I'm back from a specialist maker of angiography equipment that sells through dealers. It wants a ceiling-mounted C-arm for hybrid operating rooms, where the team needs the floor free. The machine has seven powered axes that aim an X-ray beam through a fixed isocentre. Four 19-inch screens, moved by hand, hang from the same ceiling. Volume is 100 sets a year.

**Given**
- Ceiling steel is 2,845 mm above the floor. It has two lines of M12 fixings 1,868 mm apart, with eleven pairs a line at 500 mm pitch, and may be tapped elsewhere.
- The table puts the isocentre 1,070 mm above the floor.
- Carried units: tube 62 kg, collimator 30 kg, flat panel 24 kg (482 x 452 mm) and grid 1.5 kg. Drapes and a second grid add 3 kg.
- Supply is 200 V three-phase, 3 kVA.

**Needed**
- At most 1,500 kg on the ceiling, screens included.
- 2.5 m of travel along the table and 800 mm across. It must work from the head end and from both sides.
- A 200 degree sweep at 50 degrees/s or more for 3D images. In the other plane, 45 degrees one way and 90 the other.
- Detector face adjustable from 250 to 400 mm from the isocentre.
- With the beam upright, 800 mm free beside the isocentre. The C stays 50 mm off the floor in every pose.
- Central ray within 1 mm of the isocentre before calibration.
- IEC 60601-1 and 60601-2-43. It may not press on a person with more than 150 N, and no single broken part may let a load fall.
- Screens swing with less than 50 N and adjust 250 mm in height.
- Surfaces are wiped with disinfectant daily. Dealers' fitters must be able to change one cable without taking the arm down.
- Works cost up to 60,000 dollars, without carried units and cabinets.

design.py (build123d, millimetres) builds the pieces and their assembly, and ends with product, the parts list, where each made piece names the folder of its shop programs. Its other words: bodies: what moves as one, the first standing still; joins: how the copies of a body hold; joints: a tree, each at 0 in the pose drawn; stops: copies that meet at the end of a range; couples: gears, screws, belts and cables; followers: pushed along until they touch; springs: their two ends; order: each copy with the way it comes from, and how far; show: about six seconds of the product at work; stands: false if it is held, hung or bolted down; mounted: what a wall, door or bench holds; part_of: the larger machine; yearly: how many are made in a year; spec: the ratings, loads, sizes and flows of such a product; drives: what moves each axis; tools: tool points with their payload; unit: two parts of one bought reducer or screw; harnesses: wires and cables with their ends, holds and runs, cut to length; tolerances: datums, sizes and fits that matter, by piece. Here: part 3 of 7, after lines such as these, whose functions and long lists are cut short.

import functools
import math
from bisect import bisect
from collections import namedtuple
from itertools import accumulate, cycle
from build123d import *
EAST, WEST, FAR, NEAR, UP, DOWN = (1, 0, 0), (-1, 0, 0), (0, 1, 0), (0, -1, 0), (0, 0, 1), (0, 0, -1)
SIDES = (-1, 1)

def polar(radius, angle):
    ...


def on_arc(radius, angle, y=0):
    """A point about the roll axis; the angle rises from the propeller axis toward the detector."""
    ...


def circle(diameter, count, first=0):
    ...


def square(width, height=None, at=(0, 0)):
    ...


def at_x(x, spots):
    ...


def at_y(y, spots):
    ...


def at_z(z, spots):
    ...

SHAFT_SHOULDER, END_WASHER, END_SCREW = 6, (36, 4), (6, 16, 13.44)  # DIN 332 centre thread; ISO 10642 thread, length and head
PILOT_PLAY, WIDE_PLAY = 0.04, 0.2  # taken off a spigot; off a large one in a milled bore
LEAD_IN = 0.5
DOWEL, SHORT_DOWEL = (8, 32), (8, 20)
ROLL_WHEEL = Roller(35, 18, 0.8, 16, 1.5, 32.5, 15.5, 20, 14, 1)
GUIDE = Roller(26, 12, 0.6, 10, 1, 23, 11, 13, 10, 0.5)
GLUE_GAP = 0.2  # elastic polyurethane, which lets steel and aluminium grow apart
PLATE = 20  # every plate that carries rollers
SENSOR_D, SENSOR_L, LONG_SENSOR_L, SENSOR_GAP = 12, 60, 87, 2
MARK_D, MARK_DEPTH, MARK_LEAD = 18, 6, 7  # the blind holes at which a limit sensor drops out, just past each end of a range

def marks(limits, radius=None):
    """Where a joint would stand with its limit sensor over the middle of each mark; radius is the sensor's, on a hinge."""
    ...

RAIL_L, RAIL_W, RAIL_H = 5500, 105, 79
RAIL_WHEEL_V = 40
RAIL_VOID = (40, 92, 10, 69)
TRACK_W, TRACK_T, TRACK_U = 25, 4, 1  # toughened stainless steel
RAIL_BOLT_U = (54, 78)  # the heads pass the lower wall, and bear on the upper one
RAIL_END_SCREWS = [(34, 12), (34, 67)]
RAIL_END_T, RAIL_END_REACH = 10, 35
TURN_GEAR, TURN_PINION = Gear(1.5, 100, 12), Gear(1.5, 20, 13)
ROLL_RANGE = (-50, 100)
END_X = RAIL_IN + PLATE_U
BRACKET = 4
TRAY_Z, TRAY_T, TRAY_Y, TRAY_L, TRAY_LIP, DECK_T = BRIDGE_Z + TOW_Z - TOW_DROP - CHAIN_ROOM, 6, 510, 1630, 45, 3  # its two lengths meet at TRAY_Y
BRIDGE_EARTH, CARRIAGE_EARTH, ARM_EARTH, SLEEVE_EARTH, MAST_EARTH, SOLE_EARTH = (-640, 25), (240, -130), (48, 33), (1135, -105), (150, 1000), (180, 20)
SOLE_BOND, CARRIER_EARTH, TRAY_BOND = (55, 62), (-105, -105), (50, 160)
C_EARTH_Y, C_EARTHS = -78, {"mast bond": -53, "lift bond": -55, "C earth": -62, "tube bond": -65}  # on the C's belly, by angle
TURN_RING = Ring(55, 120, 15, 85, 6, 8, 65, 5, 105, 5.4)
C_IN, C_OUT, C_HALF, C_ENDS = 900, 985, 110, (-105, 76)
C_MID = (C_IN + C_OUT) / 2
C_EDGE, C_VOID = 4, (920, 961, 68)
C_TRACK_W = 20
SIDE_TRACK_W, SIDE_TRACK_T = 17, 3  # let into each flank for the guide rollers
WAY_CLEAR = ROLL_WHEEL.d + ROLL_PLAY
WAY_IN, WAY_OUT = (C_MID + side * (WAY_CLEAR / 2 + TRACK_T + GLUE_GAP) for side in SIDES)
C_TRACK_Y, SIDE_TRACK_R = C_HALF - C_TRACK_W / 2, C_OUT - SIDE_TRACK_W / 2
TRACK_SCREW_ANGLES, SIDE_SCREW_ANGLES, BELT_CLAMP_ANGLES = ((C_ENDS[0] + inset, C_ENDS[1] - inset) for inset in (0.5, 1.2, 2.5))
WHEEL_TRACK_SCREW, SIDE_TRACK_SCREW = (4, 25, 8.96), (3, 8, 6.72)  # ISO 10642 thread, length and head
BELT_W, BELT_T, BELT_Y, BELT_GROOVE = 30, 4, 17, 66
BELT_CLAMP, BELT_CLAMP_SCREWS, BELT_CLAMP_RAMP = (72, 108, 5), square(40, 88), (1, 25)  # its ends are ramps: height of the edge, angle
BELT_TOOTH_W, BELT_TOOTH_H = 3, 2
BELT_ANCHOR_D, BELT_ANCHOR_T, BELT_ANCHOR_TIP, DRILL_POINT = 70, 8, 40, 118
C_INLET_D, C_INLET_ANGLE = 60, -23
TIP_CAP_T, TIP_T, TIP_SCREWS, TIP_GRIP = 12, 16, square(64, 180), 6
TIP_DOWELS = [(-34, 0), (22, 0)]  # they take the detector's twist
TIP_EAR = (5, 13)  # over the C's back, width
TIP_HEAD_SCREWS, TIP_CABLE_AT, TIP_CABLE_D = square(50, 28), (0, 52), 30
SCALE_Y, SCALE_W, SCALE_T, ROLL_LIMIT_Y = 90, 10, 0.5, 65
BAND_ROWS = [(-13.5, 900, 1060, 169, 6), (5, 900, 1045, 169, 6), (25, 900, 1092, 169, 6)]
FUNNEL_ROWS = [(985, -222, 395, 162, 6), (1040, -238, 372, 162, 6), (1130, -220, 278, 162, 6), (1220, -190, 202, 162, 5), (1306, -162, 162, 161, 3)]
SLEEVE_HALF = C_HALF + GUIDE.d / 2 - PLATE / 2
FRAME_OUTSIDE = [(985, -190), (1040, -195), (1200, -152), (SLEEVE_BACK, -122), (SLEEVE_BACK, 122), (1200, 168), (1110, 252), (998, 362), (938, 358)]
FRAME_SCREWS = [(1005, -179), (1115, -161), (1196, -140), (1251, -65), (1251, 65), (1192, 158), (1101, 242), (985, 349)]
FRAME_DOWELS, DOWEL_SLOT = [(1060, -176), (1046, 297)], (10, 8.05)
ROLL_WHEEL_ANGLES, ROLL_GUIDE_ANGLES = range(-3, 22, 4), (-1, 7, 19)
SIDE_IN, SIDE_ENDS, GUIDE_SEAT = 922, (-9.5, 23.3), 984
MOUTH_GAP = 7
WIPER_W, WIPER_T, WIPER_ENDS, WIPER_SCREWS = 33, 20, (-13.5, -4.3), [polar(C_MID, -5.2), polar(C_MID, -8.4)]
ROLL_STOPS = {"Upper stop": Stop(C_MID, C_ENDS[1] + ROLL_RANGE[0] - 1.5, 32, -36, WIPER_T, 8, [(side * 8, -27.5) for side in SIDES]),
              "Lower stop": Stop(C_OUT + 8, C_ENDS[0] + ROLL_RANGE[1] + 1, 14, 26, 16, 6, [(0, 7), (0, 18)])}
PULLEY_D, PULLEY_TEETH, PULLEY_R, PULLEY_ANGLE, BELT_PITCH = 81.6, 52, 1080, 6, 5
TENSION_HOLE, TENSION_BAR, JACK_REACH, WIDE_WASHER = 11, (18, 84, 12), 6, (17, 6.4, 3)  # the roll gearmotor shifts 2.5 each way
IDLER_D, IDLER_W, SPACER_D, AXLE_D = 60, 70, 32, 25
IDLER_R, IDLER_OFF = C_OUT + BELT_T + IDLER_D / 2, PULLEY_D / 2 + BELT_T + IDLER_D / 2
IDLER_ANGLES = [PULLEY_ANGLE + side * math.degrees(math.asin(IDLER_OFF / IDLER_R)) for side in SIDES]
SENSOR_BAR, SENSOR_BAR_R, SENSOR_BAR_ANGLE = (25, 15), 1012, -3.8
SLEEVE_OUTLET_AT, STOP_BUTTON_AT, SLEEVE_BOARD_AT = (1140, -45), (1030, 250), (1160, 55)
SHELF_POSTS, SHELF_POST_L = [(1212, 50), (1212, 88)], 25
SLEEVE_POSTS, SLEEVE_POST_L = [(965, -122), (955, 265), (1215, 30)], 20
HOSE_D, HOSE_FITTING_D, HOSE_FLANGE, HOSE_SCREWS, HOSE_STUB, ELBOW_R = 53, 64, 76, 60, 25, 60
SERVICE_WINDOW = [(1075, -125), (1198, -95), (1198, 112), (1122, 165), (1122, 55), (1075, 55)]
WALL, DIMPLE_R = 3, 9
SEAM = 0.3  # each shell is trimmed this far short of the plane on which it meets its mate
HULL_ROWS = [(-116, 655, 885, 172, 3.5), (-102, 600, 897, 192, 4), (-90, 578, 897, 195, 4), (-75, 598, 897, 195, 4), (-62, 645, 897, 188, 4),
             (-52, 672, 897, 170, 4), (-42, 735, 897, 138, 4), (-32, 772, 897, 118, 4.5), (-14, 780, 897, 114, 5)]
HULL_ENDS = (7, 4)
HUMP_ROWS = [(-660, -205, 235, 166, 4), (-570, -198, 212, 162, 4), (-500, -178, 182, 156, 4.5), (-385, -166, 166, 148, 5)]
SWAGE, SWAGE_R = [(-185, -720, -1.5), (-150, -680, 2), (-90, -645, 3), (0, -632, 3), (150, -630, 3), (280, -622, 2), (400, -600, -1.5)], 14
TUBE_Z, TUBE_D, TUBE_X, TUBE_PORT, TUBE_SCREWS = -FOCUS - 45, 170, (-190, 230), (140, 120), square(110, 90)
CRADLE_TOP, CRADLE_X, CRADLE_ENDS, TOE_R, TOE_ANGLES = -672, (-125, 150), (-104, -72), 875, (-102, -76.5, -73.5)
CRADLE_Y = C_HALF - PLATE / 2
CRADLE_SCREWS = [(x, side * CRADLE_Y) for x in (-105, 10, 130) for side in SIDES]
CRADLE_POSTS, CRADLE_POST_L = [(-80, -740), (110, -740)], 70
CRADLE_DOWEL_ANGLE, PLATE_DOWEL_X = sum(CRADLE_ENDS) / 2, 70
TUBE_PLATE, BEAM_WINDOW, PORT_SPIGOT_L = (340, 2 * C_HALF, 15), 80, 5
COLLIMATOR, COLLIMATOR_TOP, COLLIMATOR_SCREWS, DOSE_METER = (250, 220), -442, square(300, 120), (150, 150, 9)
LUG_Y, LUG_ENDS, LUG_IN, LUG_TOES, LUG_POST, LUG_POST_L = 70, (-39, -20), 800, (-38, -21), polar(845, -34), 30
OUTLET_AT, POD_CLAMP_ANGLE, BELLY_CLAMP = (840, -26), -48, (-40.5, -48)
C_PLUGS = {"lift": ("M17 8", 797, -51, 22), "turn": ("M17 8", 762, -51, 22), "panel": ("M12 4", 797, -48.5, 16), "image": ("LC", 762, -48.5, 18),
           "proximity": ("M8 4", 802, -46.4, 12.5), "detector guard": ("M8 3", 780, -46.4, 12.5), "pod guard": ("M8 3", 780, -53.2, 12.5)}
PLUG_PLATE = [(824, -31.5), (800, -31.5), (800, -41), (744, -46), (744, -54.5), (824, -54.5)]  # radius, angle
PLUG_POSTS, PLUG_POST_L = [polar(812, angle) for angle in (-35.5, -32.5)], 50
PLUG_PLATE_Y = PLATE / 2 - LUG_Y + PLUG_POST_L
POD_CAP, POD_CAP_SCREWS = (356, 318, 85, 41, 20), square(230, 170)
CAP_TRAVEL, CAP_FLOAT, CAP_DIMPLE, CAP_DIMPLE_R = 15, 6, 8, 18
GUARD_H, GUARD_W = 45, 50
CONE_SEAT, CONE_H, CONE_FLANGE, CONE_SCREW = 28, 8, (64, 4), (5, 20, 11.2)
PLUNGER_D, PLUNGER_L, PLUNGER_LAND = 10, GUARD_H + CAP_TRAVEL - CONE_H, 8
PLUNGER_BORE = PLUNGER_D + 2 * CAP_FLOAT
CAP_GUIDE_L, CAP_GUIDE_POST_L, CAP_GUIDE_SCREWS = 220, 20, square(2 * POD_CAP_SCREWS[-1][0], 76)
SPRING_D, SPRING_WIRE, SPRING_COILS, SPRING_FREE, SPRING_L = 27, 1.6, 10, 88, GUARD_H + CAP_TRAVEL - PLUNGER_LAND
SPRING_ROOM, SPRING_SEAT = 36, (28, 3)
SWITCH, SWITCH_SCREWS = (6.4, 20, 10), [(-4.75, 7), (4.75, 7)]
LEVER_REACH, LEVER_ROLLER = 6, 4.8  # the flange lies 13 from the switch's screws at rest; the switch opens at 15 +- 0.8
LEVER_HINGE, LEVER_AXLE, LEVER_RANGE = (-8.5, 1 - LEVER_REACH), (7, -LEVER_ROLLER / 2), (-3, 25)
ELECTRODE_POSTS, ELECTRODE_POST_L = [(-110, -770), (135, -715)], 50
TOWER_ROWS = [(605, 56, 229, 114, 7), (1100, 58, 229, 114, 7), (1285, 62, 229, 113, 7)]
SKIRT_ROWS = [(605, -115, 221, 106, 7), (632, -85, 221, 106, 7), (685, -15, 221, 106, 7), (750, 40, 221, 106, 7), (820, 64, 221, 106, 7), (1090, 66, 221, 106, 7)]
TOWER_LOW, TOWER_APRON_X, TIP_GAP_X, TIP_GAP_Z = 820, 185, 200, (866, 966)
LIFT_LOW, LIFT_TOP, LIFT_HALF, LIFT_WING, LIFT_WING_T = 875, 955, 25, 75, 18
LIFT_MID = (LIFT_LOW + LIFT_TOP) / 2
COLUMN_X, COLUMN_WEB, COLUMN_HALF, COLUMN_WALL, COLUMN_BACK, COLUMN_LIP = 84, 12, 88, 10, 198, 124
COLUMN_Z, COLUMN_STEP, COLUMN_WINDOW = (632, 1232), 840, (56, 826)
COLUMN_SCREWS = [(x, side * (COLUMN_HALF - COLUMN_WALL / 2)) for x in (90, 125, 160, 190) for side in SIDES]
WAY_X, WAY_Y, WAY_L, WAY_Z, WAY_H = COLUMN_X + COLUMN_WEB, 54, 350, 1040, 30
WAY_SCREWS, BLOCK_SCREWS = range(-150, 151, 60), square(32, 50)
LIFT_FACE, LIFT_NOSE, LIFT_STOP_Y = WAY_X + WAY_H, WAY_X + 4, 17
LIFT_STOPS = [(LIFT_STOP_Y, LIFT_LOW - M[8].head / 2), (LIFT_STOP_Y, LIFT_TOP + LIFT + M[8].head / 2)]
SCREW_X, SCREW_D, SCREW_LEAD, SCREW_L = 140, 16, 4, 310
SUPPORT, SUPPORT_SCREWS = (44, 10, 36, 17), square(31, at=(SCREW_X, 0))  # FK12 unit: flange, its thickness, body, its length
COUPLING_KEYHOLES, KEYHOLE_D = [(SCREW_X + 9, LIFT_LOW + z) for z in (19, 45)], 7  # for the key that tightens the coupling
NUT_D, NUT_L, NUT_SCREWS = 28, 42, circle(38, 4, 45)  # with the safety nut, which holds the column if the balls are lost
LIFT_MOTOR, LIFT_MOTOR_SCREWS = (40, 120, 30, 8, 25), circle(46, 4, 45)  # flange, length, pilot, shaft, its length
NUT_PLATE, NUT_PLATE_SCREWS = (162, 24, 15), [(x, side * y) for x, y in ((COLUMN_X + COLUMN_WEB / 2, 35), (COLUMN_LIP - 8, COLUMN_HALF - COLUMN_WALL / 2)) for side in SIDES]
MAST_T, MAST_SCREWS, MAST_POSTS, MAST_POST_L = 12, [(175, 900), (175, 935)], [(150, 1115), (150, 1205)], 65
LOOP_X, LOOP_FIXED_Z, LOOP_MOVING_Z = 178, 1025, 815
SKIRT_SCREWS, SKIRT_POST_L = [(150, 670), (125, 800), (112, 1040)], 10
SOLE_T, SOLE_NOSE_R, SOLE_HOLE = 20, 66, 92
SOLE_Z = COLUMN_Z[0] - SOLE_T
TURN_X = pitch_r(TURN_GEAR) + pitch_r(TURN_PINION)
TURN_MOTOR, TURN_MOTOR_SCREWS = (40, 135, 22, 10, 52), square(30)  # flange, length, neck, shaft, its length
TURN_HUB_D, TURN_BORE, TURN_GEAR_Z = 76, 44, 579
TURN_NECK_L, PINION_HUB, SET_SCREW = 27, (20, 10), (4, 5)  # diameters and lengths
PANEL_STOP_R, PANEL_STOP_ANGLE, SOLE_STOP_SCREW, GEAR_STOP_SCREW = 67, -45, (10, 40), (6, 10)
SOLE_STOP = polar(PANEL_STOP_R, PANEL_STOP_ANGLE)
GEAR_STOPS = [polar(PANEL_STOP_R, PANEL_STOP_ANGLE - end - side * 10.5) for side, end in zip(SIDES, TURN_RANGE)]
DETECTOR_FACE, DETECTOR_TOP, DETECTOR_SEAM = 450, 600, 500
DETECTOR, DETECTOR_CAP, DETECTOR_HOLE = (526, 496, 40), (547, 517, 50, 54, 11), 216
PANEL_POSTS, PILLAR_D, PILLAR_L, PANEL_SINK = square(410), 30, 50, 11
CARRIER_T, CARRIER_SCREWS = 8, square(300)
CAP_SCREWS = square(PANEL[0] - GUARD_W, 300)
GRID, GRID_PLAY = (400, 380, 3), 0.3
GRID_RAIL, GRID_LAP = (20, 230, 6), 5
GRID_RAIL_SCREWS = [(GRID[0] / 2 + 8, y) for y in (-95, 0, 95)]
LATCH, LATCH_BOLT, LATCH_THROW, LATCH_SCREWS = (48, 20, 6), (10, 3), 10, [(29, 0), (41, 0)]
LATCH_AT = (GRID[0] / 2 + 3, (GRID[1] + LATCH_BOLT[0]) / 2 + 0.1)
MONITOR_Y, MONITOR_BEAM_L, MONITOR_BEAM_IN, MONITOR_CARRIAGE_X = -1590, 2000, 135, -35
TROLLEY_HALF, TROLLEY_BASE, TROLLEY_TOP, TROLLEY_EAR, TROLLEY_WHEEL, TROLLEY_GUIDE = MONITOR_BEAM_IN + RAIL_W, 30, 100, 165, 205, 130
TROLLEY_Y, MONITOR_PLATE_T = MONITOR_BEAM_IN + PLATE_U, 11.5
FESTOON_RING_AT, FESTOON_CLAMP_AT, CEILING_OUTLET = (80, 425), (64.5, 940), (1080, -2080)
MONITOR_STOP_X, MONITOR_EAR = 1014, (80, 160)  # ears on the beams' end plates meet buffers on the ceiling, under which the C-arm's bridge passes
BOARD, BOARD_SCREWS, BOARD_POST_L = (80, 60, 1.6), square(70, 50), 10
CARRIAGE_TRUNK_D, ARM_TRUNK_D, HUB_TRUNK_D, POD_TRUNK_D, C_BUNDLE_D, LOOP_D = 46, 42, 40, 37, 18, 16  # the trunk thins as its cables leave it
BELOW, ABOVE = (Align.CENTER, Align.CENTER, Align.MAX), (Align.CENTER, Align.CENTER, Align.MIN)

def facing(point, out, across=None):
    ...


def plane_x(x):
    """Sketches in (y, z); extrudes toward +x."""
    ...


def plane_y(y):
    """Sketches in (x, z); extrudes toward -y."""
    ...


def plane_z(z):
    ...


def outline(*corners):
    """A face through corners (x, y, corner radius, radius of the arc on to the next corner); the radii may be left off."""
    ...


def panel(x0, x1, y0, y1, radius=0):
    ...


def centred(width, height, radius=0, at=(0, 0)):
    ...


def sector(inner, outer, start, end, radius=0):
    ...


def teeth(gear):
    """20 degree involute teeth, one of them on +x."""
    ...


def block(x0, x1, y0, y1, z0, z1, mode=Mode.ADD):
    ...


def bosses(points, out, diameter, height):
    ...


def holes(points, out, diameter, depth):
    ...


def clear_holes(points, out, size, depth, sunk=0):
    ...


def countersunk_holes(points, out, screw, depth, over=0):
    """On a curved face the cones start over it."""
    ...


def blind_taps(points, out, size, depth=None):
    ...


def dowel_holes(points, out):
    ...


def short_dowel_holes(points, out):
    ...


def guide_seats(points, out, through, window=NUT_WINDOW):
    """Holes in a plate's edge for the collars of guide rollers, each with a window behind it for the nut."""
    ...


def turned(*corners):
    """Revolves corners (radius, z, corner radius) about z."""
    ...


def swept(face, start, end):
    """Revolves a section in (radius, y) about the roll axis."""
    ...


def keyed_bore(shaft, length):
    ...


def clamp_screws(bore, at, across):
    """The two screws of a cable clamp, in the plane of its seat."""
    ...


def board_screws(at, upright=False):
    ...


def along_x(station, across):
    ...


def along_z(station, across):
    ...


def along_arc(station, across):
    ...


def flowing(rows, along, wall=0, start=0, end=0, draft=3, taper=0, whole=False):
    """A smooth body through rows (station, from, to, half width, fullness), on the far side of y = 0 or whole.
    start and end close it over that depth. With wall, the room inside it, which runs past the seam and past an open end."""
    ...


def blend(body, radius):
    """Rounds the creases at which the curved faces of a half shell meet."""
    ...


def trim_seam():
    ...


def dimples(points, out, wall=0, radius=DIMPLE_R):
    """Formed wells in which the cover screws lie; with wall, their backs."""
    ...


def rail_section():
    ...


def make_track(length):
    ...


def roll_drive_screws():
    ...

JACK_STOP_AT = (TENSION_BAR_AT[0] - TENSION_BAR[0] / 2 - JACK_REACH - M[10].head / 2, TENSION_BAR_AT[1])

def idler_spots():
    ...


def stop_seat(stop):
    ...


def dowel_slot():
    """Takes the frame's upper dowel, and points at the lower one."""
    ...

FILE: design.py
def sleeve_side():
    face, notch = PLATE / 2, GUIDE.d / 2 + 2
    with BuildPart() as side:
        extrude(plane_y(face) * outline((*polar(SIDE_IN, SIDE_ENDS[0]), 6), *[(*corner, 12) for corner in FRAME_OUTSIDE[:-1]],
                                        (*polar(C_OUT, SIDE_ENDS[1]), 6), (*polar(SIDE_IN, SIDE_ENDS[1]), 6, SIDE_IN)), PLATE)
        for angle in ROLL_GUIDE_ANGLES:
            extrude(plane_y(face) * Rot(0, 0, angle) * outline((C_IN, -notch), (GUIDE_SEAT, -notch, 2), (GUIDE_SEAT, notch, 2), (C_IN, notch)), PLATE, mode=Mode.SUBTRACT)
            guide_seats([on_arc(GUIDE_SEAT, angle)], on_arc(-1, angle), FAR)
        holes([on_arc(C_MID, angle, face) for angle in ROLL_WHEEL_ANGLES], FAR, ROLL_WHEEL.collar, PLATE)
        clear_holes(at_y(face, FRAME_SCREWS), FAR, 10, PLATE)
        holes(at_y(face, FRAME_DOWELS[:1]), FAR, DOWEL[0], PLATE)
        extrude(dowel_slot(), PLATE, FAR, mode=Mode.SUBTRACT)
        for stop in ROLL_STOPS.values():
            clear_holes(carried(stop_seat(stop), at_y(face, stop.screws)), FAR, stop.thread, PLATE)
        holes(at_y(face, idler_spots()), FAR, AXLE_D, PLATE)
        clear_holes([on_arc(SENSOR_BAR_R, SENSOR_BAR_ANGLE, face)], FAR, 6, PLATE)
        clear_holes(at_y(face, WIPER_SCREWS), FAR, 5, PLATE)
        holes(at_y(face, SLEEVE_POSTS), FAR, 5, PLATE)
    return side.part


def make_near_sleeve_side():
    with BuildPart() as side:
        add(sleeve_side())
        holes(at_y(PLATE / 2, roll_drive_screws()), FAR, TENSION_HOLE, PLATE)
        holes(at_y(PLATE / 2, [JACK_STOP_AT]), FAR, 10, PLATE)
        holes(at_y(PLATE / 2, SHELF_POSTS), FAR, 5, PLATE)
        extrude(plane_y(PLATE / 2) * outline(*[(*corner, 15) for corner in SERVICE_WINDOW]), PLATE, mode=Mode.SUBTRACT)
    return side.part


def make_far_sleeve_side():
    face = PLATE / 2
    with BuildPart() as side:
        add(sleeve_side())
        holes(at_y(face, [SLEEVE_OUTLET_AT]), FAR, HOSE_D + 3, PLATE)
        holes(at_y(face, [STOP_BUTTON_AT]), FAR, 20, PLATE)
        holes(at_y(face, square(HOSE_SCREWS, at=SLEEVE_OUTLET_AT)), FAR, 5, PLATE)
        holes(at_y(face, [SLEEVE_EARTH]), FAR, 6, PLATE)
    return side.part


def make_board_shelf():
    """Holds the sleeve's node board behind the service window."""
    (x, z), (length, width, _) = SLEEVE_BOARD_AT, BOARD
    with BuildPart() as shelf:
        extrude(plane_y(BRACKET) * panel(x - width / 2, SHELF_POSTS[0][0] + 8, z - length / 2, z + length / 2, 4), BRACKET)
        clear_holes(at_y(0, SHELF_POSTS), NEAR, 5, BRACKET)
        holes(at_y(0, board_screws(SLEEVE_BOARD_AT, True)), NEAR, 3, BRACKET)
    return shelf.part


def make_idler_axle():
    """Lies in reamed holes of both sleeve sides; its end washers clamp sides, spacers and idler together."""
    half = SLEEVE_HALF + PLATE - LEAD_IN
    with BuildPart() as axle:
        Cylinder((AXLE_D - PILOT_PLAY) / 2, 2 * half)
        chamfer(axle.edges().filter_by(GeomType.CIRCLE), 1)
        for side in SIDES:
            blind_taps([(0, 0, side * half)], (0, 0, side), END_SCREW[0])
    return axle.part


def make_idler_spacer():
    with BuildPart() as spacer:
        Cylinder(SPACER_D / 2, SLEEVE_HALF - IDLER_W / 2, align=ABOVE)
        Hole(AXLE_D / 2 + 0.5)
    return spacer.part


def make_lower_wiper():
    with BuildPart() as wiper:
        extrude(plane_y(WIPER_T / 2) * sector(C_MID - WIPER_W / 2, C_MID + WIPER_W / 2, *WIPER_ENDS, 2), WIPER_T)
        holes(at_y(WIPER_T / 2, WIPER_SCREWS), FAR, 5, WIPER_T)
    return wiper.part


def make_roll_stop(stop):
    with BuildPart() as part:
        block(-stop.width / 2, stop.width / 2, -stop.thickness / 2, stop.thickness / 2, *sorted((0, stop.length)))
        holes(at_y(stop.thickness / 2, stop.screws), FAR, stop.thread, stop.thickness)
    return part.part


def make_upper_stop():
    return make_roll_stop(ROLL_STOPS["Upper stop"])


def make_lower_stop():
    return make_roll_stop(ROLL_STOPS["Lower stop"])


def make_sensor_bar():
    with BuildPart() as bar:
        Box(SENSOR_BAR[1], 2 * SLEEVE_HALF, SENSOR_BAR[0])
        holes([(SENSOR_BAR[1] / 2, y, 0) for y in (SCALE_Y, ROLL_LIMIT_Y)], EAST, SENSOR_D, SENSOR_BAR[1])
        for side in SIDES:
            blind_taps([(0, side * SLEEVE_HALF, 0)], (0, side, 0), 6, 12)
    return bar.part


def sleeve_cover_screws():
    return at_y(SLEEVE_HALF + PLATE + SLEEVE_POST_L + WALL, SLEEVE_POSTS)


def sleeve_cover_body(wall=0):
    with BuildPart() as body:
        add(flowing(BAND_ROWS, along_arc, wall, 2, 2))
        add(flowing(FUNNEL_ROWS, along_x, wall))
        dimples(sleeve_cover_screws(), FAR, wall)
    return body.part


def sleeve_cover_notches():
    """Where the C runs through: outline in (x, z), and half width."""
    return [(sector(C_IN - 10, C_OUT + MOUTH_GAP, BAND_ROWS[0][0] - 1, BAND_ROWS[-1][0] + 1, 12), SLEEVE_HALF)]


@functools.cache
def sleeve_shell():
    with BuildPart() as cover:
        add(sleeve_cover_body())
        trim_seam()
        add(sleeve_cover_body(WALL), mode=Mode.SUBTRACT)
        for notch, half in sleeve_cover_notches():
            extrude(Plane.XZ * notch, half, both=True, mode=Mode.SUBTRACT)
        clear_holes(sleeve_cover_screws(), FAR, 5, WALL)
    return cover.part


def make_far_sleeve_cover():
    with BuildPart() as cover:
        add(sleeve_shell())
        holes(at_y(0, [SLEEVE_OUTLET_AT]), NEAR, HOSE_FITTING_D + 4, 200)
        holes(at_y(0, [STOP_BUTTON_AT]), NEAR, 44, 200)
    return cover.part


def mirrored(part):
    with BuildPart() as other:
        add(mirror(part, Plane.XZ, mode=Mode.PRIVATE))
    return other.part


def make_near_sleeve_cover():
    return mirrored(sleeve_shell())


# ---------------------------------------------------------------- C

def c_section(stock=0):
    """With stock, the section as extruded: the seats of the tracks and of the cradle are milled after it is rolled."""
    seat, floor, inner, outer = C_HALF - SIDE_TRACK_T - GLUE_GAP + stock, C_HALF - C_TRACK_W + stock, WAY_IN + stock, WAY_OUT - stock
    half = [(C_OUT - BELT_T, BELT_GROOVE / 2), (C_OUT, BELT_GROOVE / 2), (C_OUT, seat), (C_OUT - SIDE_TRACK_W + stock, seat),
            (C_OUT - SIDE_TRACK_W + stock, C_HALF), (outer, C_HALF), (outer, floor), (inner, floor), (inner, C_HALF), (C_IN, C_HALF, C_EDGE)]
    if stock:
        half += [(C_IN, C_HALF - C_EDGE - 1), (C_IN - stock, C_HALF - C_EDGE - 1), (C_IN - stock, C_HALF - PLATE), (C_IN, C_HALF - PLATE)]
    return outline(*half, *[(r, -y, *rest) for r, y, *rest in half[::-1]]) - panel(*C_VOID[:2], -C_VOID[2], C_VOID[2], 5)


def tip(end):
    """On an end face of the C: x outward from the isocentre, y along the roll axis, z toward the detector."""
    return Rot(0, -end, 0) * Pos(C_MID, 0, 0)


def on_back(angle, radius=C_OUT):
    """On the C's back: z outward from the isocentre."""
    return Rot(0, 90 - angle, 0) * Pos(0, 0, radius)


def on_belly(angle, radius=C_IN):
    """On the C's inner face: z toward the isocentre, x along the C toward the detector."""
    return Rot(0, -90 - angle, 0) * Pos(0, 0, -radius)


def carried(place, points):
    return [(place * Pos(point)).position for point in points]


def anchor_seat(angle):
    """In the floor of the belt's groove, with z into the C."""
    return on_back(angle, C_OUT - BELT_T) * Rot(180, 0, 0)


def anchor_profile(gap, proud):
    """A plug that ends in the cone which a drill leaves."""
    radius, tip_radius, shoulder = BELT_ANCHOR_D / 2 - gap, BELT_ANCHOR_TIP / 2, BELT_ANCHOR_T - gap
    depth = shoulder + (radius - tip_radius) / math.tan(math.radians(DRILL_POINT / 2))
    return [(0, -proud), (radius, -proud), (radius, shoulder), (tip_radius, depth), (0, depth)]


def track_screws(y):
    """Through the C's belly and back: where each head lies, and the way it faces."""
    return [(on_arc(radius, angle, y), on_arc(way, angle)) for way, radius in zip(SIDES, (C_IN, C_OUT)) for angle in TRACK_SCREW_ANGLES]


def side_track_screws(y):
    return [on_arc(SIDE_TRACK_R, angle, y) for angle in SIDE_SCREW_ANGLES]

def make_c_beam():
    socket = revolve(Plane.XZ * outline(*anchor_profile(0, BELT_T)), Axis.Z)
    with BuildPart() as beam:
        swept(c_section(), *C_ENDS)
        for side, end in zip(SIDES, C_ENDS):
            blind_taps(carried(tip(end), at_z(0, TIP_SCREWS)), on_arc(side, end + 90), 10)
        for angle in BELT_CLAMP_ANGLES:
            blind_taps(carried(on_back(angle), at_z(0, BELT_CLAMP_SCREWS)), on_arc(1, angle), 6)
            add(anchor_seat(angle) * socket, mode=Mode.SUBTRACT)
            holes([on_arc(C_OUT, angle)], on_arc(1, angle), BELT_ANCHOR_TIP, C_OUT - C_MID)
        for side in SIDES:
            for point, out in track_screws(side * C_TRACK_Y):
                countersunk_holes([point], out, WHEEL_TRACK_SCREW, C_MID - C_IN, 1)
            short_dowel_holes([on_arc(C_IN - 0.1, CRADLE_DOWEL_ANGLE, side * CRADLE_Y)], on_arc(-1, CRADLE_DOWEL_ANGLE))
            blind_taps(side_track_screws(side * (C_HALF - SIDE_TRACK_T - GLUE_GAP)), (0, side, 0), SIDE_TRACK_SCREW[0], 6.5)
        for y, angles in ((CRADLE_Y, TOE_ANGLES), (LUG_Y, LUG_TOES)):
            for angle in angles:
                blind_taps([on_arc(C_IN - 0.1, angle, side * y) for side in SIDES], on_arc(-1, angle), 8, 12.1)
        for bore, angle, y in ((POD_TRUNK_D, POD_CLAMP_ANGLE, 0), (C_BUNDLE_D, *BELLY_CLAMP)):
            blind_taps(carried(on_belly(angle), at_z(0.1, clamp_screws(bore, (0, y), (0, 1)))), on_arc(-1, angle), 6, 12.1)
        for angle in C_EARTHS.values():
            blind_taps([on_arc(C_IN - 0.1, angle, C_EARTH_Y)], on_arc(-1, angle), 6, 12.1)
        for end in marks(ROLL_RANGE, C_OUT):
            holes([on_arc(C_OUT, SENSOR_BAR_ANGLE - end, ROLL_LIMIT_Y)], on_arc(1, SENSOR_BAR_ANGLE - end), MARK_D, MARK_DEPTH)
        holes([on_arc(C_IN - 5, C_INLET_ANGLE)], on_arc(-1, C_INLET_ANGLE), C_INLET_D, 35)
    return beam.part


def make_arc_strip(radius, thickness, width):
    with BuildPart() as strip:
        swept(panel(radius, radius + thickness, -width / 2, width / 2), *C_ENDS)
    return strip.part


def make_wheel_track(radius):
    with BuildPart() as track:
        add(make_arc_strip(radius, TRACK_T, C_TRACK_W))
        for angle in TRACK_SCREW_ANGLES:
            holes([on_arc(radius - 1, angle)], on_arc(-1, angle), 4, TRACK_T + 2)
    return track.part


def make_inner_track():
    return make_wheel_track(WAY_IN + GLUE_GAP)


def make_outer_track():
    return make_wheel_track(WAY_OUT - GLUE_GAP - TRACK_T)


def make_side_track():
    with BuildPart() as track:
        add(make_arc_strip(C_OUT - SIDE_TRACK_W, SIDE_TRACK_W, SIDE_TRACK_T))
        countersunk_holes(side_track_screws(SIDE_TRACK_T / 2), FAR, SIDE_TRACK_SCREW, SIDE_TRACK_T)
    return track.part


def anchor_grooves():
    count = BELT_ANCHOR_D // BELT_PITCH
    return [BELT_PITCH * (k - (count - 1) / 2) for k in range(count)]


def make_belt_anchor():
    """Lies in the floor of the belt's groove; the clamp keeps the belt's teeth between its ribs."""
    with BuildPart() as anchor:
        turned(*anchor_profile(GLUE_GAP, BELT_TOOTH_H))
        with Locations(*[(x, 0, 0) for x in anchor_grooves()]):
            Box(BELT_TOOTH_W, BELT_ANCHOR_D, BELT_TOOTH_H, align=BELOW, mode=Mode.SUBTRACT)
    return anchor.part


def make_roll_belt():
    """Its teeth face the C, and are drawn only where they lie in the anchors."""
    with BuildPart() as ribs:
        block(-BELT_ANCHOR_D / 2, BELT_ANCHOR_D / 2, -BELT_W, BELT_W, -BELT_TOOTH_H, BELT_ANCHOR_T)
        with Locations(*[(x, 0, 0) for x in anchor_grooves()]):
            Box(BELT_TOOTH_W, 2 * BELT_W, BELT_TOOTH_H, align=BELOW, mode=Mode.SUBTRACT)
    with BuildPart() as belt:
        add(make_arc_strip(C_OUT - BELT_T, BELT_T, BELT_W))
        for angle in BELT_CLAMP_ANGLES:
            add(anchor_seat(angle) * ribs.part, mode=Mode.SUBTRACT)
    return belt.part


def make_belt_loop():
    """The stretch of a roll belt that the idlers lift off the C and round the pulley. It is drawn apart from the rest, and without teeth."""
    lean, reach = IDLER_ANGLES[1] - PULLEY_ANGLE, math.sqrt(IDLER_R ** 2 - IDLER_OFF ** 2)
    with BuildPart() as belt:
        with BuildSketch(Plane.XZ):
            with BuildLine():
                for lift in (0, BELT_T):
                    wrap = PULLEY_D / 2 + lift
                    ThreePointArc((PULLEY_R, -wrap), (PULLEY_R + wrap, 0), (PULLEY_R, wrap))
                    for side in SIDES:
                        Line((PULLEY_R, side * wrap), (reach, side * wrap))
                        RadiusArc((reach, side * wrap), polar(C_OUT + lift, side * lean), side * (IDLER_D / 2 + BELT_T - lift))
                for side in SIDES:
                    Line(polar(C_OUT, side * lean), polar(C_OUT + BELT_T, side * lean))
            make_face()
        extrude(amount=BELT_W / 2, both=True)
    return belt.part


def make_belt_clamp():
    """Ramped, and with sunk screws, so that it catches nothing as it enters the sleeve."""
    (length, width, thickness), (edge, angle) = BELT_CLAMP, BELT_CLAMP_RAMP
    half = [(length / 2, 0), (length / 2, edge), (length / 2 - (thickness - edge) / math.tan(math.radians(angle)), thickness)]
    with BuildPart() as clamp:
        extrude(centred(length, width, 4), thickness)
        extrude(Plane.XZ * outline(*half, *[(-x, z) for x, z in half[::-1]]), width, both=True, mode=Mode.INTERSECT)
        countersunk_holes(at_z(thickness, BELT_CLAMP_SCREWS), UP, END_SCREW, thickness)
    return clamp.part


def make_tip_cap():
    """Closes the C but not its guideways, so that it shears nothing as it enters the sleeve. Its ears meet the lower stops."""
    back, way, floor, (reach, ear) = C_OUT - C_MID, WAY_CLEAR / 2, C_HALF - C_TRACK_W, TIP_EAR
    half = [(back, C_HALF - ear, 1), (back + reach, C_HALF - ear, 1), (back + reach, C_HALF, 1), (way, C_HALF, 2), (way, floor, 2),
            (-way, floor, 2), (-way, C_HALF, 2), (-back, C_HALF, C_EDGE)]
    with BuildPart() as cap:
        extrude(outline(*half, *[(x, -y, radius) for x, y, radius in half[::-1]]), TIP_CAP_T)
        clear_holes(at_z(TIP_CAP_T, TIP_SCREWS), UP, 10, TIP_CAP_T, TIP_CAP_T - TIP_GRIP)
    return cap.part


def make_tip_plate():
    with BuildPart() as plate:
        extrude(centred(C_OUT - C_IN, 2 * C_HALF, C_EDGE), TIP_T)
        clear_holes(at_z(TIP_T, TIP_SCREWS), UP, 10, TIP_T, TIP_T - TIP_GRIP)
        holes(at_z(0, TIP_DOWELS), DOWN, DOWEL[0], TIP_T)
        clear_holes(at_z(0, TIP_HEAD_SCREWS), DOWN, 8, TIP_T, 8.2)
        holes(at_z(0, [TIP_CABLE_AT]), DOWN, TIP_CABLE_D, TIP_T)
    return plate.part


# ---------------------------------------------------------------- tube end

def toe(angle, screw, radius=3):
    """A corner of the flat seat under the screw at that angle."""
    return *polar(TOE_R / math.cos(math.radians(angle - screw)), angle), radius


def make_cradle_side():
    (start, end), (first, second, third) = CRADLE_ENDS, TOE_ANGLES
    with BuildPart() as side:
        extrude(plane_y(PLATE / 2) * outline((*polar(C_IN, start), 0, -C_IN), polar(C_IN, end), toe(end, third), toe((second + third) / 2, third, 0), toe(second - 2, second, 12),
                                             (CRADLE_X[1], CRADLE_TOP, 4), (CRADLE_X[0], CRADLE_TOP, 4), toe(first + 2, first, 12), toe(start, first)), PLATE)
        for angle in TOE_ANGLES:
            clear_holes([on_arc(TOE_R, angle)], on_arc(-1, angle), 8, 30)
        blind_taps([(x, 0, CRADLE_TOP) for x, y in CRADLE_SCREWS if y > 0], UP, 8)
        short_dowel_holes([on_arc(C_IN, CRADLE_DOWEL_ANGLE)], on_arc(1, CRADLE_DOWEL_ANGLE))
        short_dowel_holes([(PLATE_DOWEL_X, 0, CRADLE_TOP)], UP)
        holes(at_y(PLATE / 2, CRADLE_POSTS + ELECTRODE_POSTS), FAR, 5, PLATE)
    return side.part


def plate_dowels(z):
    return [(PLATE_DOWEL_X, side * CRADLE_Y, z) for side in SIDES]


def make_tube_plate():
    thickness = TUBE_PLATE[2]
    with BuildPart() as plate:
        extrude(centred(*TUBE_PLATE[:2], 20), thickness)
        holes([(0, 0, 0)], DOWN, BEAM_WINDOW, thickness)
        holes(plate_dowels(0), DOWN, SHORT_DOWEL[0], thickness)
        clear_holes(at_z(thickness, CRADLE_SCREWS + TUBE_SCREWS), UP, 8, thickness, 8.5)
        holes(at_z(0, COLLIMATOR_SCREWS), DOWN, 8, thickness)
    return plate.part


def outlet_screws():
    x, z = polar(*OUTLET_AT)
    return [(x + u, z + v) for u, v in circle(HOSE_SCREWS * math.sqrt(2), 4, 45 + OUTLET_AT[1])]


def make_hose_lug():
    (start, end), (first, second) = LUG_ENDS, LUG_TOES
    with BuildPart() as lug:
        extrude(plane_y(PLATE / 2) * outline((*polar(C_IN, start), 0, -C_IN), polar(C_IN, end), toe(end, second), toe(second - 1.3, second, 8), (*polar(LUG_IN, second - 1.3), 10, LUG_IN),
                                             (*polar(LUG_IN, first + 1.3), 10), toe(first + 1.3, first, 8), toe(start, first)), PLATE)
        for angle in LUG_TOES:
            clear_holes([on_arc(TOE_R, angle)], on_arc(-1, angle), 8, 30)
        holes([on_arc(*OUTLET_AT, PLATE / 2)], FAR, HOSE_D + 3, PLATE)
        holes(at_y(PLATE / 2, [*outlet_screws(), LUG_POST, *PLUG_POSTS]), FAR, 5, PLATE)
    return lug.part


def make_plug_plate():
    *corners, (radius, angle) = PLUG_PLATE
    with BuildPart() as plate:
        extrude(plane_y(PLUG_PLATE_Y) * outline(*[(*polar(*corner), 5) for corner in corners], (*polar(radius, angle), 5, -radius)), DECK_T, FAR)
        clear_holes(at_y(PLUG_PLATE_Y, PLUG_POSTS), NEAR, 5, DECK_T)
        for _, *spot, diameter in C_PLUGS.values():
            holes([on_arc(*spot, PLUG_PLATE_Y)], NEAR, diameter, DECK_T)
    return plate.part


def pod_screws():
    return at_y(C_HALF + CRADLE_POST_L + WALL, CRADLE_POSTS) + at_y(LUG_Y + PLATE / 2 + LUG_POST_L + WALL, [LUG_POST])


@functools.cache
def swage_path():
    hull = flowing(HULL_ROWS, along_arc, 0, *HULL_ENDS)
    hits = [max(hull.find_intersection_points(Axis((x, 0, z), FAR)), key=lambda hit: hit[0].Y) for x, z, _ in SWAGE]
    return Edge.make_spline([point + normal * (height - SWAGE_R) for (point, normal), (_, _, height) in zip(hits, SWAGE)])


def pod_body(wall=0):
    path = swage_path()
    with BuildPart() as body:
        add(flowing(HULL_ROWS, along_arc, wall, *HULL_ENDS))
        add(flowing(HUMP_ROWS, along_z, wall))
        blend(body, 20 + wall)
        dimples(pod_screws(), FAR, wall)
        blend(body, 9 - wall)
        with BuildSketch(Plane(path @ 0, x_dir=(path % 0).cross(Vector(UP)), z_dir=path % 0)):
            Circle(SWAGE_R - wall)
        sweep(path=path)
    return body.part


def pod_notches():
    """Where the cradle and the lugs stand on the C: outline in (x, z), and half width."""
    return [(sector(C_IN - 36, C_IN + 2, CRADLE_ENDS[0] - 1, CRADLE_ENDS[1] + 1, 11), C_HALF + 2),
            (sector(C_IN - 28, C_IN + 4, CRADLE_ENDS[1] - 1, LUG_ENDS[1] + 0.8, 11), LUG_Y + PLATE / 2 + 2)]


@functools.cache
def pod_shell():
    with BuildPart() as cover:
        add(pod_body())
        trim_seam()
        add(pod_body(WALL), mode=Mode.SUBTRACT)
        for notch, half in pod_notches():
            extrude(Plane.XZ * notch, half, both=True, mode=Mode.SUBTRACT)
        clear_holes(pod_screws(), FAR, 5, WALL)
    return cover.part


def make_far_pod_cover():
    with BuildPart() as cover:
        add(pod_shell())
        holes([on_arc(*OUTLET_AT)], NEAR, HOSE_FITTING_D + 4, 200)
    return cover.part


def make_near_pod_cover():
    return mirrored(pod_shell())


def tray(length, width, corner, height, edge, draft, screws, dimple, wall=0, dimple_r=DIMPLE_R):
    """A drafted tray that stands on its rim at z = 0; with wall, the room inside it, which runs past the rim."""
    slope = math.tan(math.radians(draft))
    inset = wall * math.hypot(1, slope) - 2 * wall * slope
    with BuildPart() as body:
        extrude(plane_z(-2 * wall) * centred(length - 2 * inset, width - 2 * inset, corner - inset), height + wall, taper=draft)
        fillet(body.edges().group_by(Axis.Z)[-1], edge - wall)
        dimples(at_z(height - dimple, screws), UP, wall, dimple_r)
        fillet([line for rim in body.faces().sort_by(Axis.Z)[-1].inner_wires() for line in rim.edges()], DIMPLE_R - wall)
    return body.part


def pod_cap_body(wall=0):
    return tray(*POD_CAP, 4, POD_CAP_SCREWS, CAP_DIMPLE, wall, CAP_DIMPLE_R)


def make_pod_cap():
    with BuildPart() as cap:
        add(pod_cap_body())
        add(pod_cap_body(WALL), mode=Mode.SUBTRACT)
        clear_holes(at_z(0, POD_CAP_SCREWS), DOWN, 5, POD_CAP[3])
    return cap.part


def switch_seat(x, y):
    """Beside the plunger at (x, y), on the outer side of a guide whose face is z = 0; the roller lies under the cone's flange."""
    return Pos(x, y, -GUARD_H) * Rot(0, 0, 180 * (x < 0)) * Rot(180, 0, 0) * Pos(GUARD_W / 2, -LEVER_AXLE[0], 0)


def switch_screws(x=0):
    return [(x, y, -LEVER_REACH - back) for y, back in SWITCH_SCREWS]


def switch_taps(spots, face=Location()):
    """For each plunger, where its switch's screws go in, and the way they face."""
    return [(carried(face * switch_seat(x, y), switch_screws()), WEST if x < 0 else EAST) for x, y in spots]


def plunger_seats(spots, face=Location()):
    points, out = carried(face, at_z(0, spots)), face.z_axis.direction
    holes(points, out, SPRING_ROOM, GUARD_H - PLUNGER_LAND - SPRING_SEAT[1])
    holes(points, out, SPRING_SEAT[0], GUARD_H - PLUNGER_LAND)
    holes(points, out, PLUNGER_BORE, GUARD_H)
    with Locations(*[facing(point - out * GUARD_H, out) for point in points]):
        Cone(CONE_SEAT / 2, PLUNGER_BORE / 2, (CONE_SEAT - PLUNGER_BORE) / 2, align=ABOVE, mode=Mode.SUBTRACT)
    for taps, way in switch_taps(spots, face):
        blind_taps(taps, way, 2, 5)


def make_cap_guide():
    """Stands over the collimator, and carries two plungers of the pod's cap with their switches."""
    with BuildPart() as guide:
        Box(GUARD_W, CAP_GUIDE_L, GUARD_H, align=BELOW)
        clear_holes([(0, y, 0) for _, y in CAP_GUIDE_SCREWS[:2]], UP, 6, GUARD_H)
        plunger_seats([(0, y) for _, y in POD_CAP_SCREWS[:2]])
    return guide.part


def cap_cone_profile():
    seat, (flange, thickness) = (CONE_SEAT - WIDE_PLAY) / 2, CONE_FLANGE
    return [(0, -thickness), (flange / 2, -thickness), (flange / 2, 0), (seat, 0), (seat - CONE_H, CONE_H), (0, CONE_H)]


def make_cap_cone():
    with BuildPart() as cone:
        turned(*cap_cone_profile())
        countersunk_holes([(0, 0, -CONE_FLANGE[1])], DOWN, CONE_SCREW, CONE_FLANGE[1] + CONE_H)
    return cone.part


def make_cap_plunger():
    with BuildPart() as plunger:
        Cylinder(PLUNGER_D / 2, PLUNGER_L, align=ABOVE)
        chamfer(plunger.edges().filter_by(GeomType.CIRCLE), LEAD_IN)
        blind_taps([(0, 0, PLUNGER_L)], UP, 5)
        blind_taps([(0, 0, 0)], DOWN, 5)
    return plunger.part


def make_pod_seal(side):
    """Foam tape on the seam of the pod's far cover, as the near cover squeezes it, by a quarter or more."""
    seam = pod_shell().faces().filter_by(GeomType.PLANE).filter_by(lambda face: abs(face.center().Y - SEAM) < 0.01 and side * face.center().X > 0).sort_by(SortBy.AREA)[-1]
    with BuildPart() as seal:
        extrude(seam, 2 * SEAM, NEAR)
    return seal.part


def make_cap_spring():
    with BuildPart() as spring:
        Cylinder(SPRING_D / 2, SPRING_L, align=ABOVE)
        Hole(SPRING_D / 2 - SPRING_WIRE)
    return spring.part


# ---------------------------------------------------------------- detector lift

def block_screws():
    return [(side * WAY_Y + y, LIFT_MID + z) for side in SIDES for y, z in BLOCK_SCREWS]


def lift_head_plan(back):
    half = [(back, LIFT_HALF), (LIFT_FACE + LIFT_WING_T, LIFT_HALF, 8.5), (LIFT_FACE + LIFT_WING_T, LIFT_WING, 1), (LIFT_FACE, LIFT_WING, 1),
            (LIFT_FACE, LIFT_HALF - 2, 8.5), (LIFT_NOSE, LIFT_HALF - 2, 1)]
    return outline(*half, *[(x, -y, *rest) for x, y, *rest in half[::-1]])


def make_lift_head():
    seat = tip(C_ENDS[1]) * Pos(0, 0, TIP_T)
    with BuildPart() as head:
        extrude(plane_z(LIFT_LOW) * lift_head_plan(240), LIFT_TOP - LIFT_LOW)
        split(bisect_by=Plane(seat), keep=Keep.TOP)
        blind_taps(carried(seat, at_z(0, TIP_HEAD_SCREWS)), on_arc(-1, C_ENDS[1] + 90), 8)
        dowel_holes(carried(seat, at_z(0, TIP_DOWELS)), on_arc(-1, C_ENDS[1] + 90))
        clear_holes(at_x(LIFT_FACE, block_screws()), WEST, 5, LIFT_WING_T)
        holes([(SCREW_X, 0, LIFT_TOP)], UP, LIFT_MOTOR[2], LIFT_TOP - LIFT_LOW)
        holes([(SCREW_X, 0, LIFT_TOP)], UP, SUPPORT[2], SUPPORT[3] + 1)
        blind_taps(at_z(LIFT_TOP, SUPPORT_SCREWS), UP, 4)
        blind_taps([(SCREW_X + x, y, LIFT_LOW) for x, y in LIFT_MOTOR_SCREWS], DOWN, 4)
        holes(at_y(LIFT_HALF, MAST_SCREWS), FAR, 6, 2 * LIFT_HALF)
        holes(at_y(LIFT_WING, COUPLING_KEYHOLES), FAR, KEYHOLE_D, 2 * LIFT_WING)
    return head.part


def make_mast():
    """Carries the tower's cover and the fixed end of the cable loop."""
    with BuildPart() as mast:
        extrude(plane_y(MAST_T / 2) * outline((160, 885, 4), (190, 885, 4), (200, 1000, 20), (200, 1042, 4), (162, 1042, 8), (162, 1220, 6), (138, 1220, 6), (138, 990, 20), (160, 960, 20)), MAST_T)
        clear_holes(at_y(MAST_T / 2, MAST_SCREWS), FAR, 6, MAST_T)
        holes(at_y(MAST_T / 2, [*clamp_screws(LOOP_D, (LOOP_X, LOOP_FIXED_Z), (1, 0)), MAST_EARTH]), FAR, 6, MAST_T)
        holes(at_y(MAST_T / 2, MAST_POSTS), FAR, 5, MAST_T)
    return mast.part


def column_section():
    inside = COLUMN_HALF - COLUMN_WALL
    return outline((COLUMN_X, -COLUMN_HALF, 1), (COLUMN_BACK, -COLUMN_HALF, 1), (COLUMN_BACK, -inside, 1), (WAY_X, -inside, 3), (WAY_X, inside, 3),
                   (COLUMN_BACK, inside, 1), (COLUMN_BACK, COLUMN_HALF, 1), (COLUMN_X, COLUMN_HALF, 1))


def column_window():
    return panel(-COLUMN_WINDOW[0], COLUMN_WINDOW[0], COLUMN_Z[0] - 30, COLUMN_WINDOW[1], 15)


def column_relief():
    return panel(COLUMN_LIP, COLUMN_BACK + 30, COLUMN_STEP, COLUMN_Z[1] + 30, 15)


def way_screws():
    return [(side * WAY_Y, WAY_Z + along) for side in SIDES for along in WAY_SCREWS]


def make_lift_column():
    with BuildPart() as column:
        extrude(plane_z(COLUMN_Z[0]) * column_section(), COLUMN_Z[1] - COLUMN_Z[0])
        extrude(plane_x(COLUMN_X) * column_window(), COLUMN_WEB, mode=Mode.SUBTRACT)
        extrude(Plane.XZ * column_relief(), COLUMN_HALF, both=True, mode=Mode.SUBTRACT)
        holes(at_x(COLUMN_X, way_screws()), WEST, 5, COLUMN_WEB)
        holes(at_x(COLUMN_X, LIFT_STOPS), WEST, 8, COLUMN_WEB)
        blind_taps(at_z(COLUMN_Z[0], COLUMN_SCREWS), DOWN, 5)
        blind_taps(at_z(COLUMN_Z[1], NUT_PLATE_SCREWS), UP, 5)
        for side in SIDES:
            holes(at_y(side * COLUMN_HALF, SKIRT_SCREWS), (0, side, 0), 5, COLUMN_WALL)
        holes(at_y(-COLUMN_HALF, clamp_screws(LOOP_D, (LOOP_X, LOOP_MOVING_Z), (1, 0))), NEAR, 6, COLUMN_WALL)
        holes(at_y(COLUMN_HALF, clamp_screws(LOOP_D, (LOOP_X, LOOP_MOVING_Z), (1, 0))), FAR, 9, COLUMN_WALL)  # for the driver
    return column.part


def make_nut_plate():
    """Hangs the column on the ball nut, by its web and both lips."""
    half = [(NUT_PLATE[0], NUT_PLATE[1], 4), (COLUMN_LIP + 2, NUT_PLATE[1], 8), (COLUMN_LIP + 2, COLUMN_HALF + 5, 4), (COLUMN_X, COLUMN_HALF + 5, 20)]
    with BuildPart() as plate:
        extrude(outline(*half, *[(x, -y, radius) for x, y, radius in half[::-1]]), NUT_PLATE[2])
        holes([(SCREW_X, 0, 0)], DOWN, NUT_D + 1, NUT_PLATE[2])
        clear_holes([(SCREW_X + x, y, 0) for x, y in NUT_SCREWS], DOWN, 5, NUT_PLATE[2])
        clear_holes(at_z(0, NUT_PLATE_SCREWS), DOWN, 5, NUT_PLATE[2])
    return plate.part


def make_lift_sole():
    with BuildPart() as sole:
        extrude(outline((-SOLE_NOSE_R, -70, 50), (COLUMN_X - 30, -COLUMN_HALF, 50), (COLUMN_BACK, -COLUMN_HALF, 3), (COLUMN_BACK, COLUMN_HALF, 3),
                        (COLUMN_X - 30, COLUMN_HALF, 50), (-SOLE_NOSE_R, 70, 50)), SOLE_T)
        holes([(0, 0, 0)], DOWN, SOLE_HOLE, SOLE_T)
        holes(at_z(0, circle(TURN_RING.outer_circle, TURN_RING.count)), DOWN, TURN_RING.thread, SOLE_T)
        holes([(TURN_X, 0, 0)], DOWN, TURN_MOTOR[2], SOLE_T)
        clear_holes([(TURN_X + x, y, 0) for x, y in TURN_MOTOR_SCREWS], DOWN, 4, SOLE_T)
        clear_holes(at_z(0, COLUMN_SCREWS), DOWN, 5, SOLE_T)
        holes(at_z(0, [SOLE_EARTH, SOLE_BOND]), DOWN, 6, SOLE_T)
        holes(at_z(0, [SOLE_STOP]), DOWN, SOLE_STOP_SCREW[0], SOLE_T)
    return sole.part


def tower_screws():
    return at_y(LIFT_HALF + MAST_T + MAST_POST_L + WALL, MAST_POSTS)


def tower_body(wall=0):
    with BuildPart() as body:
        add(flowing(TOWER_ROWS, along_z, wall, end=42))
        dimples(tower_screws(), FAR, wall)
    return body.part


def tower_cuts():
    """The way in for the C, and the front of the apron that hides the lift's back."""
    return [panel(TIP_GAP_X, 260, *TIP_GAP_Z, 11), panel(-75, TOWER_APRON_X, 460, TOWER_LOW, 25)]


@functools.cache
def make_far_tower_cover():
    with BuildPart() as cover:
        add(tower_body())
        trim_seam()
        add(tower_body(WALL), mode=Mode.SUBTRACT)
        for cut in tower_cuts():
            extrude(Plane.XZ * cut, 150, both=True, mode=Mode.SUBTRACT)
        clear_holes(tower_screws(), FAR, 5, WALL)
    return cover.part


def make_near_tower_cover():
    return mirrored(make_far_tower_cover())


def skirt_screws():
    return at_y(COLUMN_HALF + SKIRT_POST_L + WALL, SKIRT_SCREWS)


def skirt_body(wall=0):
    with BuildPart() as body:
        add(flowing(SKIRT_ROWS, along_z, wall))
        dimples(skirt_screws(), FAR, wall)
    return body.part


def skirt_cut():
    return panel(TIP_GAP_X - 4, 260, TIP_GAP_Z[0], 1130, 11)


@functools.cache
def make_far_skirt():
    with BuildPart() as cover:
        add(skirt_body())
        trim_seam()
        add(skirt_body(WALL), mode=Mode.SUBTRACT)
        extrude(Plane.XZ * skirt_cut(), 150, both=True, mode=Mode.SUBTRACT)
        clear_holes(skirt_screws(), FAR, 5, WALL)
    return cover.part


def make_near_skirt():
    return mirrored(make_far_skirt())


# ---------------------------------------------------------------- detector

def make_turn_gear():
    """Hollow shaft and gear in one."""
    height, spigot = SOLE_Z - TURN_RING.width - TURN_GEAR_Z, (TURN_RING.bore - PILOT_PLAY) / 2
    with BuildPart() as gear:
        extrude(teeth(TURN_GEAR), TURN_GEAR.width)
        turned((0, 0), (TURN_HUB_D / 2, 0), (TURN_HUB_D / 2, height), (spigot, height), (spigot, height + 5 - LEAD_IN), (spigot - LEAD_IN, height + 5), (0, height + 5))
        holes([(0, 0, 0)], DOWN, TURN_BORE, height + 5)
        clear_holes(at_z(0, circle(TURN_RING.inner_circle, TURN_RING.count)), DOWN, TURN_RING.thread, height)
        holes(at_z(0, GEAR_STOPS), DOWN, GEAR_STOP_SCREW[0], TURN_GEAR.width)
    return gear.part


SET_SCREW_AT = (0, PINION_HUB[0] / 2, TURN_PINION.width + PINION_HUB[1] / 2)


def make_turn_pinion():
    """Slides onto its keyed shaft, where a set screw holds it."""
    with BuildPart() as pinion:
        extrude(teeth(TURN_PINION), TURN_PINION.width)
        bosses([(0, 0, TURN_PINION.width)], UP, *PINION_HUB)
        keyed_bore(TURN_MOTOR[3], TURN_PINION.width + PINION_HUB[1])
        holes([SET_SCREW_AT], FAR, SET_SCREW[0], PINION_HUB[0] / 2)
    return pinion.part


def make_detector_carrier():
    reach, arm, waist = PANEL_POSTS[-1][0] + 20, 45, 95
    corners = [Vector(corner).rotate(Axis.Z, 90 * k) for k in range(4) for corner in ((waist, 0), (reach, reach - arm), (reach, reach), (reach - arm, reach))]
    with BuildPart() as carrier:
        extrude(outline(*[(corner.X, corner.Y, 15) for corner in corners]), -CARRIER_T)
        holes([(0, 0, 0)], UP, TURN_BORE + 4, CARRIER_T)
        clear_holes(at_z(0, circle(TURN_RING.inner_circle, TURN_RING.count)), UP, TURN_RING.thread, CARRIER_T)
        holes(at_z(0, CARRIER_SCREWS), UP, 5, CARRIER_T)
        holes(at_z(0, [CARRIER_EARTH]), UP, 6, CARRIER_T)
        clear_holes(at_z(0, PANEL_POSTS), UP, 8, CARRIER_T)
    return carrier.part


def make_panel_pillar():
    with BuildPart() as pillar:
        Cylinder(PILLAR_D / 2, PILLAR_L, align=ABOVE)
        chamfer(pillar.edges().filter_by(GeomType.CIRCLE), LEAD_IN)
        blind_taps([(0, 0, PILLAR_L)], UP, 8, 18)
        blind_taps([(0, 0, 0)], DOWN, 8, 18)
    return pillar.part


def detector_cover_body(wall=0):
    return tray(*DETECTOR, DETECTOR_TOP - DETECTOR_SEAM, 20, 9, CARRIER_SCREWS, DETECTOR_TOP - TURN_GEAR_Z - WALL, wall)

def make_detector_cover():
    height = DETECTOR_TOP - DETECTOR_SEAM
    with BuildPart() as cover:
        add(detector_cover_body())
        add(detector_cover_body(WALL), mode=Mode.SUBTRACT)
        holes([(0, 0, 0)], DOWN, DETECTOR_HOLE, height)
        clear_holes(at_z(0, CARRIER_SCREWS), DOWN, 5, height)
    return cover.part


def detector_cap_body(wall=0):
    return tray(*DETECTOR_CAP, 4, CAP_SCREWS, CAP_DIMPLE, wall, CAP_DIMPLE_R)


def make_detector_cap():
    with BuildPart() as cap:
        add(detector_cap_body())
        add(detector_cap_body(WALL), mode=Mode.SUBTRACT)
        clear_holes(at_z(0, CAP_SCREWS), DOWN, 5, DETECTOR_CAP[3])
        for turn in (Rot(0, 0, 0), Rot(0, 0, 180)):
            clear_holes(carried(turn, GRID_RAIL_SCREWS) + carried(turn * Pos(LATCH_AT), LATCH_SCREWS), DOWN, 4, DETECTOR_CAP[3])
    return cap.part


def grid_rail_section():
    (width, _, height), lip, edge, slot = GRID_RAIL, GRID[0] / 2 - GRID_LAP, GRID[0] / 2 + GRID_PLAY, GRID[2] + GRID_PLAY
    return outline((edge, 0), (lip + width, 0), (lip + width, height, 2), (lip, height, 1.5), (lip, slot), (edge, slot))


def make_grid_rail():
    with BuildPart() as rail:
        extrude(Plane.XZ * grid_rail_section(), GRID_RAIL[1] / 2, both=True)
        holes(at_z(0, GRID_RAIL_SCREWS), DOWN, 4, GRID_RAIL[2])
    return rail.part


# ---------------------------------------------------------------- monitor suspension

def make_monitor_beam():
    with BuildPart() as beam:
        extrude(Plane.XZ * rail_section(), MONITOR_BEAM_L / 2, both=True)
        for side in SIDES:
            clear_holes([(u, side * END_X, 0) for u in RAIL_BOLT_U], DOWN, 10, RAIL_H, RAIL_VOID[2])
            blind_taps(at_y(side * MONITOR_BEAM_L / 2, RAIL_END_SCREWS), (0, side, 0), 8)
        blind_taps(at_z(0, clamp_screws(HOSE_D, FESTOON_CLAMP_AT, (1, 0))), DOWN, 6, 16)
        holes(at_z(0, [FESTOON_RING_AT]), DOWN, 8, RAIL_VOID[2])
    return beam.part


def make_monitor_track():
    return make_track(MONITOR_BEAM_L)


def monitor_end_screws():
    return [(side * (MONITOR_BEAM_IN + u), v) for side in SIDES for u, v in RAIL_END_SCREWS]


def make_monitor_beam_end():
    face, half, (ear_w, ear_h) = RAIL_END_T / 2, TROLLEY_HALF, MONITOR_EAR
    with BuildPart() as plate:
        extrude(plane_x(-face) * outline((-half, 0, 5), (half, 0, 5), (half, ear_h, 3), (half - ear_w / 2, ear_h, 5), (half - ear_w, RAIL_H, 10), (-half, RAIL_H, 5)), RAIL_END_T)
        clear_holes(at_x(face, monitor_end_screws()), EAST, 8, RAIL_END_T)
        holes([(face, side * TROLLEY_Y, RAIL_WHEEL_V) for side in SIDES], EAST, 8, RAIL_END_T)
    return plate.part


DRAG_PAD_AT = (PLATE / 2, 0, TROLLEY_BASE + RAIL_WHEEL_V)


def trolley_wheels():
    return [(PLATE / 2, side * TROLLEY_WHEEL, TROLLEY_BASE + RAIL_WHEEL_V) for side in SIDES]


def trolley_guides():
    return [(0, side * TROLLEY_GUIDE, TROLLEY_BASE) for side in SIDES]
